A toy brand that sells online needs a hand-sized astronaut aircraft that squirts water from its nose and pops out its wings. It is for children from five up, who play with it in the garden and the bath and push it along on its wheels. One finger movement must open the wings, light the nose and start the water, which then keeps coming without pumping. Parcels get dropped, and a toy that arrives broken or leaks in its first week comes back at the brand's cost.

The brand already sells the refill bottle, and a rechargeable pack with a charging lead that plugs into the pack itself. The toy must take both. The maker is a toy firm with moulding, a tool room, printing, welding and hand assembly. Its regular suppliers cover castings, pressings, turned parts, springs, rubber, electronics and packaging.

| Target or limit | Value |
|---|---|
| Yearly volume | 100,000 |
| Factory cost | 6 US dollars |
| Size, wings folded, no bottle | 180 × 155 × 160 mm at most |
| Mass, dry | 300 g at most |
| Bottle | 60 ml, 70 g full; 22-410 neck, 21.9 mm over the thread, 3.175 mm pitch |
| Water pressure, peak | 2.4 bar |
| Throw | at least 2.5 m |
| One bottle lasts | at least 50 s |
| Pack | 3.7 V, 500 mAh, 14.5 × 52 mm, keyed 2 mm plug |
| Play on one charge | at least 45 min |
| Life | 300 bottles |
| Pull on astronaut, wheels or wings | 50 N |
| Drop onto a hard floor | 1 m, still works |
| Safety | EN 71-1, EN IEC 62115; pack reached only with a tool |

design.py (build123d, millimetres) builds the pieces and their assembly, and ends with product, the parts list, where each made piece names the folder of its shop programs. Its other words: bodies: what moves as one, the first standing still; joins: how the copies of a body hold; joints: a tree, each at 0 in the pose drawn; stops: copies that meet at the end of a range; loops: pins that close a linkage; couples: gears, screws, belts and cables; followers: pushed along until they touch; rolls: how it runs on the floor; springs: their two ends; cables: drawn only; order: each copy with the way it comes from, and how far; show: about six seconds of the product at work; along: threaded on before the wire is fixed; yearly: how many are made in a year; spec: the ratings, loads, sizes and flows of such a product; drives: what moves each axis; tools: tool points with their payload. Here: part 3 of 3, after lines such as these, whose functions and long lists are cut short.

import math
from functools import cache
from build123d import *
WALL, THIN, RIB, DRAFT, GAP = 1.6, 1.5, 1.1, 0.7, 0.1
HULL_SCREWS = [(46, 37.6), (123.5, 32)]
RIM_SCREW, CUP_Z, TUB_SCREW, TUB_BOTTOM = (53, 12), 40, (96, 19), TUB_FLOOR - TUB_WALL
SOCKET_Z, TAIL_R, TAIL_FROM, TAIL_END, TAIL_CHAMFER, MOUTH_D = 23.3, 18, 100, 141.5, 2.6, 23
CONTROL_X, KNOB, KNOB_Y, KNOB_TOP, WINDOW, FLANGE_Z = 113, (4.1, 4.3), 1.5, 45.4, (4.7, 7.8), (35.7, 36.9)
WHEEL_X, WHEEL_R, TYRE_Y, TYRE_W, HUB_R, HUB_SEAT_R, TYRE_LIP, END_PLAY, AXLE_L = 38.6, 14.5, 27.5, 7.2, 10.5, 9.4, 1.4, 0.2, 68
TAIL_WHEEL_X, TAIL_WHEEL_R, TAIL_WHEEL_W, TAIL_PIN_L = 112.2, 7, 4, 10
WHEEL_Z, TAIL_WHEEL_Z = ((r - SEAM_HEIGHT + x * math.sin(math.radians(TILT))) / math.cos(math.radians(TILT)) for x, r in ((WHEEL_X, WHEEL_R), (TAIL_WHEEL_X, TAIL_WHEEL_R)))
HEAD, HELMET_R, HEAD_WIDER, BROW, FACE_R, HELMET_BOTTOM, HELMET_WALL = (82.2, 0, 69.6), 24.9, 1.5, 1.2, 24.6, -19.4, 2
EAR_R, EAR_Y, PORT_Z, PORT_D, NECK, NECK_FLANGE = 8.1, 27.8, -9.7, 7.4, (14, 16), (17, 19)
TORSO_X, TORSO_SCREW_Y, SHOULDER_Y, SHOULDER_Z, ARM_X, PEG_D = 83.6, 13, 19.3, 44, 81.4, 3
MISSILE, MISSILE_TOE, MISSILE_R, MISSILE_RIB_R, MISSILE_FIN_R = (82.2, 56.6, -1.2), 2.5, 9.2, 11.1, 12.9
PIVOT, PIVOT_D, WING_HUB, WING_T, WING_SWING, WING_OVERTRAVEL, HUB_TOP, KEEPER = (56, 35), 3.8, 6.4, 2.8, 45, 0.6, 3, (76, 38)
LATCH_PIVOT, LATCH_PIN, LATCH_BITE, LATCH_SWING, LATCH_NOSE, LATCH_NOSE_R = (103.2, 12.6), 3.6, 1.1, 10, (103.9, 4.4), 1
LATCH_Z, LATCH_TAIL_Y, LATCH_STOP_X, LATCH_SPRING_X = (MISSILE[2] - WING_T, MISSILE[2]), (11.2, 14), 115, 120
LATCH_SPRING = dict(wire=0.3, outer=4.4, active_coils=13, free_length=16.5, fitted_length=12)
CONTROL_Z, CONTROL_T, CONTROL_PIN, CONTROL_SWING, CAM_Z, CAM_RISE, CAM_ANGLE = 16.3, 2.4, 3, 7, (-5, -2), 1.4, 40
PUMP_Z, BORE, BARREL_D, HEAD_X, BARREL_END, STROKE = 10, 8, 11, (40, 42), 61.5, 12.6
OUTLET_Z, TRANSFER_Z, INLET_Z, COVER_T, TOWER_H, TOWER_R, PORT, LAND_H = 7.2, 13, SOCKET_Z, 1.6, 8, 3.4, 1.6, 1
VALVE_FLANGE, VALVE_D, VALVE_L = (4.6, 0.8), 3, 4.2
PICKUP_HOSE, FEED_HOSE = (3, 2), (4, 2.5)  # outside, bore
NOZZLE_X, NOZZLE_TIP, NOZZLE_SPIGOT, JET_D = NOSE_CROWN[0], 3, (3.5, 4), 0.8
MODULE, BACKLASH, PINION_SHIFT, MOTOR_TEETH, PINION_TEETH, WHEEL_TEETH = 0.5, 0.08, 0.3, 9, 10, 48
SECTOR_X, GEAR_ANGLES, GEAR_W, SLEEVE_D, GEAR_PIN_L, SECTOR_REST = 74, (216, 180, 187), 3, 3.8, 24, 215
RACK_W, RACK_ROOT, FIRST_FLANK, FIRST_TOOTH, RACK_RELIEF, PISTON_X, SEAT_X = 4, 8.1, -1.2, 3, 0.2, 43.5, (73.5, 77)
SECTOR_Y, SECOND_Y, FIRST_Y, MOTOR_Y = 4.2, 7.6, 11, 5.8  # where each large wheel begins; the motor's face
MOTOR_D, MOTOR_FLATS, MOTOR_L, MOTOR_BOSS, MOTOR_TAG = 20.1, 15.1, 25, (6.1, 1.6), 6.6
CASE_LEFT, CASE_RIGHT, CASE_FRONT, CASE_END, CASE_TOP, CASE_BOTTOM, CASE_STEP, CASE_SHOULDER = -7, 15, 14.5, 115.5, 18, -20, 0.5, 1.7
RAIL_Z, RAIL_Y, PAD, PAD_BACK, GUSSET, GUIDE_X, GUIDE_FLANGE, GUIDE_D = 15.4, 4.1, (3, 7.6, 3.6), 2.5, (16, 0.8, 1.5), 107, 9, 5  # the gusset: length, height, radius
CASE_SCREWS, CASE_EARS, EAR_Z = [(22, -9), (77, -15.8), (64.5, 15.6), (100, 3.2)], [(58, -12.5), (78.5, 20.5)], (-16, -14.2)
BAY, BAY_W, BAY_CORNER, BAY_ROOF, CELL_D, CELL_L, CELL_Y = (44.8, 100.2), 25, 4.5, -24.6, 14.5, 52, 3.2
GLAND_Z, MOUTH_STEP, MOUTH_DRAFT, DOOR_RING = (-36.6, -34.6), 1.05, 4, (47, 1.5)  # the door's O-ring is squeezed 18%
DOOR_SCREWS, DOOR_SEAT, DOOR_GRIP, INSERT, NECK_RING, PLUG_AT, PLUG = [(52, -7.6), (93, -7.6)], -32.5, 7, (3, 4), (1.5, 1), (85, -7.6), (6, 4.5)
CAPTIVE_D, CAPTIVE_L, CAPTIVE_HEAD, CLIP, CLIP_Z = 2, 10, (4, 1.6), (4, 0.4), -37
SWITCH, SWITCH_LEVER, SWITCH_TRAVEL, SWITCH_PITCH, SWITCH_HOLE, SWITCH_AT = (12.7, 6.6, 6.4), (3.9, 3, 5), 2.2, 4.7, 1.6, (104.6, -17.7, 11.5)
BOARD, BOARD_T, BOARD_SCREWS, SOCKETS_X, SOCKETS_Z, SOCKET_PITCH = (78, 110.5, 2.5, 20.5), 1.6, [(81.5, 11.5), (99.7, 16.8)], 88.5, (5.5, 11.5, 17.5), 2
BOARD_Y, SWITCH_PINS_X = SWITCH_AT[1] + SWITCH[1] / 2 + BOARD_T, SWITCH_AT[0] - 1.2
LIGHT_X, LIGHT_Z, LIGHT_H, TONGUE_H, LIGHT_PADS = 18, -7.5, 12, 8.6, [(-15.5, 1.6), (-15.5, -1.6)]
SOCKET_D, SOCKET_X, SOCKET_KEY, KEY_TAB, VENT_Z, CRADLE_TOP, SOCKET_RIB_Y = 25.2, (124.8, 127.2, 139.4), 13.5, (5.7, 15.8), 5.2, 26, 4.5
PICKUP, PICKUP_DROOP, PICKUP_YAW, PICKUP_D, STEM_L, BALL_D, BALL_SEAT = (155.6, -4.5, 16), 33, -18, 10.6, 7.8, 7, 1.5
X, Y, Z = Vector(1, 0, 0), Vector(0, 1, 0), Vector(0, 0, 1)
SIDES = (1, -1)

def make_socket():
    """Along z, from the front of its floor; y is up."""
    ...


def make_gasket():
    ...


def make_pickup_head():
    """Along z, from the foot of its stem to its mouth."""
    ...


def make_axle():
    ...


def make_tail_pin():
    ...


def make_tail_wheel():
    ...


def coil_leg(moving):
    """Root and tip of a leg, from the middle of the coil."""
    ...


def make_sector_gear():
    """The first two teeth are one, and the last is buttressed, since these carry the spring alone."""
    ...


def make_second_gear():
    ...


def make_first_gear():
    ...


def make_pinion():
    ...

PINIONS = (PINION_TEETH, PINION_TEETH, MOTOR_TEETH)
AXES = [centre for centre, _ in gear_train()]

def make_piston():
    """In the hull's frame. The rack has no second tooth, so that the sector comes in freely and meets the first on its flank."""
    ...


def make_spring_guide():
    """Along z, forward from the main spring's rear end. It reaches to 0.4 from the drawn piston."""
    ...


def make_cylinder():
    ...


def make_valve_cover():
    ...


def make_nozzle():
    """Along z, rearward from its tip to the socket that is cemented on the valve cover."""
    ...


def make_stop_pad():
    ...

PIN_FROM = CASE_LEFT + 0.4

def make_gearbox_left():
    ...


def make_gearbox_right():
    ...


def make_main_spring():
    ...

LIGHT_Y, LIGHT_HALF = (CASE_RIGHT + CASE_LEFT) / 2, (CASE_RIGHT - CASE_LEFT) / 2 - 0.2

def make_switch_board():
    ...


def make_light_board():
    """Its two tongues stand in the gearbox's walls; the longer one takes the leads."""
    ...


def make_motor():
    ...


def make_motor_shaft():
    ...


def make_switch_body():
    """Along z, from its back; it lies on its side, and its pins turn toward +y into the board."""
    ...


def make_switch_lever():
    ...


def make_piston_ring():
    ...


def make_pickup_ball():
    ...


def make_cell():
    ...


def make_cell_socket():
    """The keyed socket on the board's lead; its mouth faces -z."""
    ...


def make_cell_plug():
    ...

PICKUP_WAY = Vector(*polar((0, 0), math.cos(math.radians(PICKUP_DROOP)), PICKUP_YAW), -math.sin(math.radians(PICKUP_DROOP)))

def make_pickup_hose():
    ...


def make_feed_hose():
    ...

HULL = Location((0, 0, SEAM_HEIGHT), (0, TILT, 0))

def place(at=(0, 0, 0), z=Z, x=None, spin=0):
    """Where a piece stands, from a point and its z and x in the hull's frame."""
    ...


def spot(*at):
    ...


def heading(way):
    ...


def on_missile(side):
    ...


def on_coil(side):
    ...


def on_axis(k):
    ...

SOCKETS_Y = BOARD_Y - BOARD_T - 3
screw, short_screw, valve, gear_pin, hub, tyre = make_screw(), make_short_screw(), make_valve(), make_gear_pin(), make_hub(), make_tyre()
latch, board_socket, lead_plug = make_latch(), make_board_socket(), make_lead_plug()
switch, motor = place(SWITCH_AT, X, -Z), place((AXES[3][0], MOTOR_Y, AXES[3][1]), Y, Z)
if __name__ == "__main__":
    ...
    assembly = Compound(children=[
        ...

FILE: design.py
        place((WHEEL_X, -AXLE_L / 2, WHEEL_Z), Y) * make_axle(),  # Axle-1
        *[place((WHEEL_X, s * TYRE_Y, WHEEL_Z), Y * s) * hub for s in SIDES],  # Hub
        *[place((WHEEL_X, s * TYRE_Y, WHEEL_Z), Y * s) * tyre for s in SIDES],  # Tyre
        place((TAIL_WHEEL_X, 0, TAIL_WHEEL_Z), Y) * make_tail_wheel(),  # Tail wheel-1

        place((TAIL_WHEEL_X, 0.8 - TAIL_PIN_L / 2, TAIL_WHEEL_Z), Y) * make_tail_pin(),  # Tail pin-1
        HULL * make_gearbox_left(),  # Gearbox left-1
        HULL * make_gearbox_right(),  # Gearbox right-1
        motor * make_motor(),  # Motor-1
        motor * make_motor_shaft(),  # Motor shaft-1
        on_axis(3) * make_pinion(),  # Pinion-1
        on_axis(2) * make_first_gear(),  # First gear-1
        on_axis(1) * make_second_gear(),  # Second gear-1
        on_axis(0) * make_sector_gear(),  # Sector gear-1
        *[place((x, PIN_FROM, z), Y) * gear_pin for x, z in AXES[:3]],  # Gear pin
        HULL * make_piston(),  # Piston-1
        place((PISTON_X + 2.7, 0, PUMP_Z), X) * make_piston_ring(),  # Piston ring-1
        place((SEAT_X[1], 0, PUMP_Z), X) * make_main_spring(),  # Main spring-1
        place((GUIDE_X, 0, PUMP_Z), -X) * make_spring_guide(),  # Spring guide-1
        place((SEAT_X[0] - PAD[0], 0, CASE_TOP - PAD[2] / 2 - GAP), X) * make_stop_pad(),  # Stop pad-1
        HULL * make_cylinder(),  # Cylinder-1
        HULL * make_valve_cover(),  # Valve cover-1
        *[place((HEAD_X[0] - LAND_H, 0, z), -X) * valve for z in (INLET_Z, OUTLET_Z)],  # Valve
        place((SOCKET_X[0] + VALVE_FLANGE[1], 0, SOCKET_Z + VENT_Z), X) * valve,  # Valve-3
        place((NOZZLE_X, 0, OUTLET_Z), X) * make_nozzle(),  # Nozzle-1
        place((SOCKET_X[0], 0, SOCKET_Z), X) * make_socket(),  # Socket-1
        place((SOCKET_X[1], 0, SOCKET_Z), X) * make_gasket(),  # Gasket-1
        HULL * make_feed_hose(),  # Feed hose-1
        HULL * make_pickup_hose(),  # Pickup hose-1
        place(PICKUP, PICKUP_WAY, Z.cross(PICKUP_WAY), 90) * make_pickup_head(),  # Pickup head-1
        place(Vector(PICKUP) + PICKUP_WAY * (BALL_SEAT + BALL_D / 2)) * make_pickup_ball(),  # Pickup ball-1
        place((SWITCH_PINS_X, BOARD_Y, SWITCH_AT[2]), -Y) * make_switch_board(),  # Switch board-1
        *[place((SOCKETS_X, SOCKETS_Y, z), Y) * board_socket for z in SOCKETS_Z],  # Board socket
        *[place((SOCKETS_X, SOCKETS_Y, z), Y) * lead_plug for z in SOCKETS_Z],  # Lead plug
        switch * make_switch_body(),  # Switch body-1
        switch * make_switch_lever(),  # Switch lever-1
        place((LIGHT_X, LIGHT_Y, LIGHT_Z), -X) * make_light_board(),  # Light board-1
        place((sum(BAY) / 2, CELL_Y, BAY_ROOF - CELL_D / 2 - GAP), X) * make_cell(),  # Cell-1
        place((*PLUG_AT, BAY_ROOF)) * make_cell_socket(),  # Cell socket-1
        place((*PLUG_AT, BAY_ROOF)) * make_cell_plug(),  # Cell plug-1
        *[place((x, s * y, -WALL), -Z) * screw for x, y in HULL_SCREWS for s in SIDES],  # Screw
        *[place((x, CASE_LEFT - THIN, z), -Y) * screw for x, z in CASE_SCREWS],  # Screw
        *[place((x, y, EAR_Z[1])) * screw for x, y in CASE_EARS],  # Screw
        *[place((RIM_SCREW[0], s * RIM_SCREW[1], CUP_Z - THIN), -Z) * screw for s in SIDES],  # Screw
        *[place((TORSO_X, s * TORSO_SCREW_Y, TUB_BOTTOM), -Z) * screw for s in SIDES],  # Screw
        *[on_missile(s) * Pos(0, 0, THIN) * screw for s in SIDES],  # Screw
        place((HEAD[0] + 2 + THIN, 0, HEAD[2] + PORT_Z), X) * screw,  # Screw-17
        *[place((TUB_SCREW[0], s * TUB_SCREW[1], TUB_BOTTOM - THIN), -Z) * screw for s in SIDES],  # Screw
        *[place((x, BOARD_Y - BOARD_T, z), -Y) * short_screw for x, z in BOARD_SCREWS],  # Short screw
    ])


def made(material, finish, *names):
    return {name: {"folder": name.lower().replace(" ", "_"), "material": material, "finish": finish} for name in names}


def tubing(size, grams):
    return {"bought": "silicone hose {} x {}".format(*size), "material": "silicone", "finish": "clear", "tube": size[0], "grams": grams}


def copies(name, *numbers):
    return [f"{name}-{n}" for n in numbers]


def put(names, way=None, travel=0):
    return {"put": [names] if isinstance(names, str) else names, **({"from": heading(way), "travel": travel} if way else {})}


def hinge(name, at, way, **more):
    return {"name": name, "type": "hinge", "on": "frame", "moves": name, "at": spot(*at), "axis": heading(way), **more}


def slide(name, at, way, travel, **more):
    return {"name": name, "type": "slide", "on": "frame", "moves": name, "at": spot(*at), "axis": heading(way), "range": [0, travel], **more}


def wire(colour, *points):
    """A 26 AWG lead through points in the hull's frame; the first and the last give its direction too."""
    stations = [points[0][0], *points[1:-1], points[-1][0]]
    ways = [points[0][1], *[(Vector(b) - Vector(a)).normalized() for a, b in zip(stations, stations[2:])], points[-1][1]]
    return {"d": 1, "finish": f"{colour} plastic", "through": [["frame", spot(*at), heading(way)] for at, way in zip(stations, ways)]}


def leads():
    (x, y), (motor_x, motor_z), tag_y, out = PLUG_AT, AXES[3], MOTOR_Y - MOTOR_L - 3, SOCKETS_Y - 9
    for colour, s, pad in zip(("red", "black"), SIDES, LIGHT_PADS):
        cell, motor, lamps = [[((SOCKETS_X + s * SOCKET_PITCH / 2, SOCKETS_Y - 5, z), -Y), (SOCKETS_X - 5, out - s * 0.7, z)] for z in SOCKETS_Z]
        tag = [(41, -27, 3), (36, -26.5, -1.2)] if s > 0 else [(44, -24.3, 0), (41, -25, -10), (36.5, -26.3, -14.8)]
        yield wire(colour, ((70 - s, CELL_Y - CELL_D / 2, -33 - s * 0.7), -Y), (77, y - s * 0.7, -36 - s * 0.7), ((x + s, y, BAY_ROOF - 5), Z))
        yield wire(colour, *cell, (75 - s * 0.7, -20, 4.5), (73 - s * 0.7, -13.5, -2), (78, -12.5, -9 - s * 0.8), (83, -10.8 - s, -15.5), ((x + s, y, BAY_ROOF + 3), -Z))
        yield wire(colour, *motor, *[(u, -25 - s * 0.7, z) for u, z in ((68, 11), (52, 8))], *tag, ((motor_x, tag_y, motor_z + s * MOTOR_TAG), Y))
        yield wire(colour, *lamps, *[(u, v - s * 0.7, z) for u, v, z in ((62, -21, 16), (40, -16, 11), (26, -14, 4))], (22 + s * 0.4, -12.7 - s * 0.8, LIGHT_Z + 2 - pad[1]), ((LIGHT_X, LIGHT_Y + pad[0], LIGHT_Z - pad[1]), -X))


WHITE, RED, IVORY = "#e4e4f6 plastic", "#8e1219 plastic", "#efe9d8 plastic"
MOTOR_NAME, SWITCH_NAME = "small brushed DC motor 130, 3.7 V, 13000 rpm, knurled shaft", "slide switch SPDT, 12.7 x 6.6, 2.2 mm travel, lever 5, right angle, 2 A"
WINGS = {"right wing": (1, "Right wing-1", 1), "left wing": (-1, "Left wing-1", 2)}
LATCHES = {"right latch": (1, "Latch-1"), "left latch": (-1, "Latch-2")}
GEARS = {"sector": "Sector gear-1", "second gear": "Second gear-1", "first gear": "First gear-1", "rotor": "Pinion-1"}

product = {
    "name": "Astronaut aircraft water squirter",
    "yearly": 100000,
    "pieces": {
        **made("ABS", WHITE, "Lower hull", "Upper hull", "Battery door", "Torso", "Helmet front", "Helmet rear", "Pilot face", "Arm", "Hub"),
        **made("ABS", RED, "Nose cap", "Cockpit rim", "Thruster cap", "Right wing", "Left wing", "Missile top", "Control"),
        **made("PP", RED, "Socket", "Pickup head"),
        **made("ABS", "grey plastic", "Gearbox left", "Gearbox right"),
        **made("ABS", IVORY, "Cylinder", "Valve cover", "Nozzle"),
        **made("acetal (POM)", IVORY, "Pinion", "Second gear", "Piston", "Spring guide", "Latch"),
        **made("PA6", IVORY, "First gear", "Sector gear"),
        **made("PP", WHITE, "Tail wheel"),
        **made("TPE", "black rubber", "Tyre"),
        **made("silicone", "white rubber", "Gasket"),
        **made("rubber NBR", "black rubber", "Stop pad"),
        **made("stainless steel 304", "stainless steel", "Main spring", "Latch spring", "Axle", "Tail pin"),
        **made("stainless spring steel 301", "stainless steel", "Wing spring"),
        **made("FR4", "green plastic", "Switch board", "Light board"),
        "Motor": {"bought": MOTOR_NAME, "material": "steel", "finish": "zinc steel", "grams": 16.6},
        "Motor shaft": {"bought": MOTOR_NAME, "material": "steel", "finish": "steel", "grams": 0.27},
        "Switch body": {"bought": SWITCH_NAME, "material": "zinc steel", "finish": "zinc steel", "grams": 1.3},
        "Switch lever": {"bought": SWITCH_NAME, "material": "pom", "finish": "black plastic", "grams": 0.2},
        "Cell": {"bought": "lithium-ion battery pack 14500, 3.7 V, 500 mAh, with protection circuit, thermistor and leads", "material": "steel", "finish": "blue plastic", "grams": 19},
        **{name: {"bought": "keyed plug, 2 poles, 2 mm pitch, 2 A", "material": "PA6", "finish": "white plastic", "grams": 0.1} for name in ("Cell plug", "Lead plug")},
        "Board socket": {"bought": "keyed board socket, 2 poles, 2 mm pitch, 2 A", "material": "PA6", "finish": "white plastic", "grams": 0.15},
        "Cell socket": {"bought": "keyed snap-in panel socket, 2 poles, 2 mm pitch, 2 A", "material": "PA6", "finish": "white plastic", "grams": 0.2},
        "Valve": {"bought": "silicone duckbill check valve 4.6 x 5", "material": "silicone", "finish": "orange rubber", "grams": 0.04},
        "Piston ring": {"bought": "ORING 4.5x2", "material": "rubber NBR"},
        "Neck ring": {"bought": "ORING {}x{}".format(*NECK_RING), "material": "rubber NBR"},
        "Door ring": {"bought": "silicone O-ring, {} bore, {} cord, 50 Shore A".format(*DOOR_RING), "material": "silicone", "finish": "white rubber", "grams": 0.3},
        "Pickup ball": {"bought": "BALL 7", "material": "stainless steel 304", "finish": "stainless steel"},
        "Pickup hose": tubing(PICKUP_HOSE, 0.13),
        "Feed hose": tubing(FEED_HOSE, 0.75),
        "Gear pin": {"bought": f"ISO2338 2x{GEAR_PIN_L}"},
        "Screw": {"bought": "TAPPING 2.2x8"},
        "Short screw": {"bought": "TAPPING 2.2x6.5"},
        "Captive screw": {"bought": f"captive pan head screw with thin shank, M{CAPTIVE_D} x {CAPTIVE_L}", "material": "stainless steel 304", "finish": "stainless steel", "grams": 0.27,
                          "threads": [{"male": True, "d": CAPTIVE_D, "pitch": 0.4, "from": [0, 0, -DOOR_GRIP], "to": [0, 0, -CAPTIVE_L]}]},
        "Screw clip": {"bought": f"DIN6799 {NECK_RING[0]}", "material": "stainless steel 304", "finish": "stainless steel"},
        "Insert": {"bought": f"INSERT M{CAPTIVE_D}x{INSERT[1]}"},
    },
    "bodies": {
        "frame": ["Lower hull-1"],
        "front wheels": ["Axle-1", *copies("Hub", 1, 2), *copies("Tyre", 1, 2)],
        "tail wheel": ["Tail wheel-1"],
        "control": ["Control-1"],
        "switch": ["Switch lever-1"],
        **{name: [latch] for name, (_, latch) in LATCHES.items()},
        **{name: [wing, f"Missile top-{n}", f"Screw-{14 + n}"] for name, (_, wing, n) in WINGS.items()},
        "rotor": ["Motor shaft-1", "Pinion-1"],
        "first gear": ["First gear-1"],
        "second gear": ["Second gear-1"],
        "sector": ["Sector gear-1"],
        "piston": ["Piston-1", "Piston ring-1"],
    },
    "joins": [
        *[[f"Hub-{n}", "Axle-1", "press"] for n in (1, 2)],
        *[[f"Tyre-{n}", f"Hub-{n}", "snap"] for n in (1, 2)],
        *[[arm, "Torso-1", "glue"] for arm in copies("Arm", 1, 2)],
        *[[pin, "Gearbox left-1", "press"] for pin in copies("Gear pin", 1, 2, 3)],
        ["Tail pin-1", "Lower hull-1", "press"],
        ["Pinion-1", "Motor shaft-1", "press"],
        *[[piece, "Valve cover-1", "glue"] for piece in ("Cylinder-1", "Nozzle-1")],  # solvent cement, on spigots
        *[["Nose cap-1", hull, "snap"] for hull in ("Lower hull-1", "Upper hull-1")],
        *[[insert, "Lower hull-1", "press"] for insert in copies("Insert", 1, 2)],
        *[[f"Screw clip-{n}", f"Captive screw-{n}", "snap"] for n in (1, 2)],
        ["Stop pad-1", "Gearbox left-1", "glue"],
        ["Valve-3", "Socket-1", "press"],
        ["Gasket-1", "Socket-1", "press"],
        ["Pickup ball-1", "Pickup head-1", "snap"],
        *[[tube, end, "press"] for tube, ends in (("Pickup hose-1", ("Socket-1", "Pickup head-1")), ("Feed hose-1", ("Socket-1", "Cylinder-1"))) for end in ends],
        *[[piece, "Switch board-1", "solder"] for piece in ("Switch body-1", *copies("Board socket", 1, 2, 3))],
        *[[f"Lead plug-{n}", f"Board socket-{n}", "press"] for n in (1, 2, 3)],
        ["Cell socket-1", "Lower hull-1", "snap"],
        ["Cell plug-1", "Cell socket-1", "press"],
    ],
    "joints": [
        hinge("front wheels", (WHEEL_X, 0, WHEEL_Z), Y),
        hinge("tail wheel", (TAIL_WHEEL_X, 0, TAIL_WHEEL_Z), Y),
        hinge("control", (CONTROL_X, 0, CONTROL_Z), X, range=[0, CONTROL_SWING]),
        slide("switch", (CONTROL_X, *SWITCH_AT[1:]), -Z, SWITCH_TRAVEL, holds_by=["Switch lever-1", "Switch body-1"]),
        *[hinge(name, (LATCH_PIVOT[0], s * LATCH_PIVOT[1], sum(LATCH_Z) / 2), Z * -s, range=[0, LATCH_SWING]) for name, (s, _) in LATCHES.items()],
        *[hinge(name, (PIVOT[0], s * PIVOT[1], MISSILE[2]), Z * s, range=[-WING_OVERTRAVEL, WING_SWING], after={"control": CONTROL_SWING}, holds_by=[f"Latch-{n}", wing]) for name, (s, wing, n) in WINGS.items()],
        *[hinge(name, (x, FIRST_Y, z), Y) for name, (x, z) in zip(GEARS, AXES)],
        slide("piston", (PISTON_X, 0, PUMP_Z), X, STROKE),
    ],
    "loops": [{"between": ["control", "switch"], "type": "slot", "at": spot(CONTROL_X, SWITCH_AT[1], SWITCH_AT[2] + SWITCH_TRAVEL / 2), "axis": heading(X), "along": heading(Y)}],
    "stops": [
        *[{"joint": name, "at": at, "between": [wing, "Lower hull-1"]} for name, (_, wing, _) in WINGS.items() for at in (-WING_OVERTRAVEL, WING_SWING)],
        *[{"joint": name, "at": 0, "between": [latch, "Lower hull-1"]} for name, (_, latch) in LATCHES.items()],
    ],
    "couples": [{"follows": fast, "drive": slow, "ratio": -WHEEL_TEETH / teeth, "between": [GEARS[fast], GEARS[slow]]} for slow, fast, teeth in zip(GEARS, list(GEARS)[1:], PINIONS)],
    "followers": [
        *[{"joint": name, "between": [latch, "Control-1"], "toward": -1} for name, (_, latch) in LATCHES.items()],
        {"joint": "piston", "between": ["Piston-1", "Sector gear-1"], "toward": -1},
    ],
    "drives": [{"joint": "sector", "by": ["Motor-1", "Motor shaft-1"], "rated": 0.068, "peak": 0.28, "speed": 510, "brake": False}],
    "tools": [{"on": "Socket-1", "at": spot(176, 0, SOCKET_Z), "payload_kg": 0.07}],
    "rolls": {"along": [-1, 0, 0], "wheels": [["front wheels", "Tyre-1"], ["tail wheel", "Tail wheel-1"]]},
    "springs": [
        {"copy": "Main spring-1", "from": ["piston", spot(SEAT_X[1], 0, PUMP_Z)], "to": ["frame", spot(GUIDE_X, 0, PUMP_Z)]},
        {"copy": "Latch spring-1", **{end: [name, spot(LATCH_SPRING_X, s * LATCH_SPRING["fitted_length"] / 2, sum(LATCH_Z) / 2)] for end, (name, (s, _)) in zip(("to", "from"), LATCHES.items())}},
        *[{"copy": f"Wing spring-{n}", **{end: [body, list((on_coil(s) * Pos(coil_leg(k)[1])).position)] for k, end, body in ((0, "from", "frame"), (1, "to", name))}} for name, (s, _, n) in WINGS.items()],
    ],
    # One rail: 3.7 V from the cell, 1.5 A at most, through socket J1, a resettable fuse (holds 0.6 A, trips at 1.2 A) and the 2 A slide switch on the switch board.
    # The switch feeds the motor (J2: 0.43 A RMS, 0.7 A in the draw, 1.5 A stalled) and the light board (J3: 25 mA).
    # Pushing the control back breaks the cell's line. There is no brake, encoder or sensor.
    "cables": list(leads()),
    "order": [
        {"group": "piston", "steps": [put("Piston-1"), put("Piston ring-1", -X, 6)]},
        {"group": "pump", "steps": [put("Valve cover-1"), put(copies("Valve", 1, 2), X, 8), put("Cylinder-1", X, 8), put("Nozzle-1", -X, 6), put("@piston", X, 22), put("Main spring-1", X, 10), put("Spring guide-1", X, 14)]},
        {"group": "board", "steps": [put("Switch board-1"), put(["Switch body-1", "Switch lever-1"], -Y, 6), put(copies("Board socket", 1, 2, 3), -Y, 6)]},
        {"group": "socket", "steps": [put("Socket-1"), put("Gasket-1", X, 16), put("Valve-3", -X, 8)]},
        {"group": "gearbox", "steps": [
            put("Gearbox left-1"), put(copies("Gear pin", 1, 2, 3), Y, 20), put(["Motor-1", "Motor shaft-1"], Y, 45), put("Pinion-1", Y, 12), put("Stop pad-1", Y, 12),
            put("@pump", Y, 30), put("Control-1", Y, 32), put("Light board-1", Y, 24), put("Sector gear-1", Y, 24), put("Second gear-1", Y, 18), put("First gear-1", Y, 15),
            put("Gearbox right-1", Y, 40), put(copies("Screw", 5, 6, 7, 8), -Y, 10), put("@board", -Y, 14), put(copies("Short screw", 1, 2), -Y, 10), put(copies("Lead plug", 2, 3), -Y, 8),
            put("Feed hose-1", X, 85), put("@socket", X, 8)]},
        *[{"group": f"wheel {n}", "steps": [put(f"Hub-{n}"), put(f"Tyre-{n}", Y * -s, 10)]} for n, s in enumerate(SIDES, 1)],
        *[{"group": name, "steps": [put(wing), put(f"Missile top-{n}", Z, 10), put(f"Screw-{14 + n}", Z, 22)]} for name, (_, wing, n) in WINGS.items()],
        {"group": "pickup", "steps": [put("Pickup head-1"), put("Pickup ball-1", PICKUP_WAY, 8)]},
        {"group": "mask", "steps": [put("Helmet front-1"), put("Pilot face-1", -X, 30)]},
        {"group": "pilot", "steps": [put("Torso-1"), put("Arm-1", Y, 6), put("Arm-2", -Y, 6), put("@mask", -X, 25), put("Helmet rear-1", X, 25), put("Screw-17", X, 30)]},
        {"group": "cockpit", "steps": [put("Cockpit rim-1"), put("@pilot", Z, 20), put(copies("Screw", 13, 14), -Z, 10)]},
        {"group": "top", "steps": [put("Upper hull-1"), put("@cockpit", Z, 20), put(copies("Screw", 11, 12, 18, 19), -Z, 10)]},
        {"group": "door", "steps": [put("Battery door-1"), put("Door ring-1", Z, 6), put(copies("Neck ring", 1, 2), -Z, 8), put(copies("Captive screw", 1, 2), -Z, 16), put(copies("Screw clip", 1, 2), Y, 6)]},
        put("Lower hull-1"), put(copies("Insert", 1, 2), -Z, 14),
        put("Axle-1", Y, 70), put("@wheel 1", Y, 22), put("@wheel 2", -Y, 22), put("Tail wheel-1", -Z, 15), put("Tail pin-1", Y, 14),
        put("Cell socket-1", Z, 30), put(copies("Latch", 1, 2), Z, 8), put("Latch spring-1", Z, 8), put("@left wing", Z, 22),
        put("@gearbox", Z, 55), put(copies("Screw", 9, 10), Z, 10), put("Lead plug-1", -Y, 8), put("@right wing", Z, 22),
        put(copies("Wing spring", 1, 2), Z, 10), put(copies("Thruster cap", 1, 2), Z, 25),
        put("@top", Z, 55), put(copies("Screw", 1, 2, 3, 4), -Z, 35), put("Nose cap-1", -X, 35),
        put("Pickup hose-1", X, 16), put("@pickup", PICKUP_WAY, 10),
        put("Cell plug-1", -Z, 20), put("Cell-1", -Z, 22), put("@door", -Z, 16),
    ],
    "show": [
        {"move": {"roll": 60}, "seconds": 1},
        {"move": {"control": CONTROL_SWING}, "seconds": 0.4},
        {"move": {name: WING_SWING for name in WINGS}, "light": True, "seconds": 0.6},
        {"move": {"sector": 1440}, "seconds": 2.9, "steady": True},  # four shots
        {"move": {name: 0 for name in WINGS}, "seconds": 0.8},
        {"move": {"control": 0}, "seconds": 0.4},
    ],
    "spec": {
        "size": [162, 138, 145],
        "grams": 235,
        "volts": 3.7,
        "watts": 1.6,
        "flows": [{"of": "water", "bar": 2.4, "in": spot(*(Vector(PICKUP) + PICKUP_WAY * 0.5)), "out": spot(NOZZLE_X + 0.6, 0, OUTLET_Z)}],  # less the seal's drag; 1.2 bar at the end of the shot
    },
}
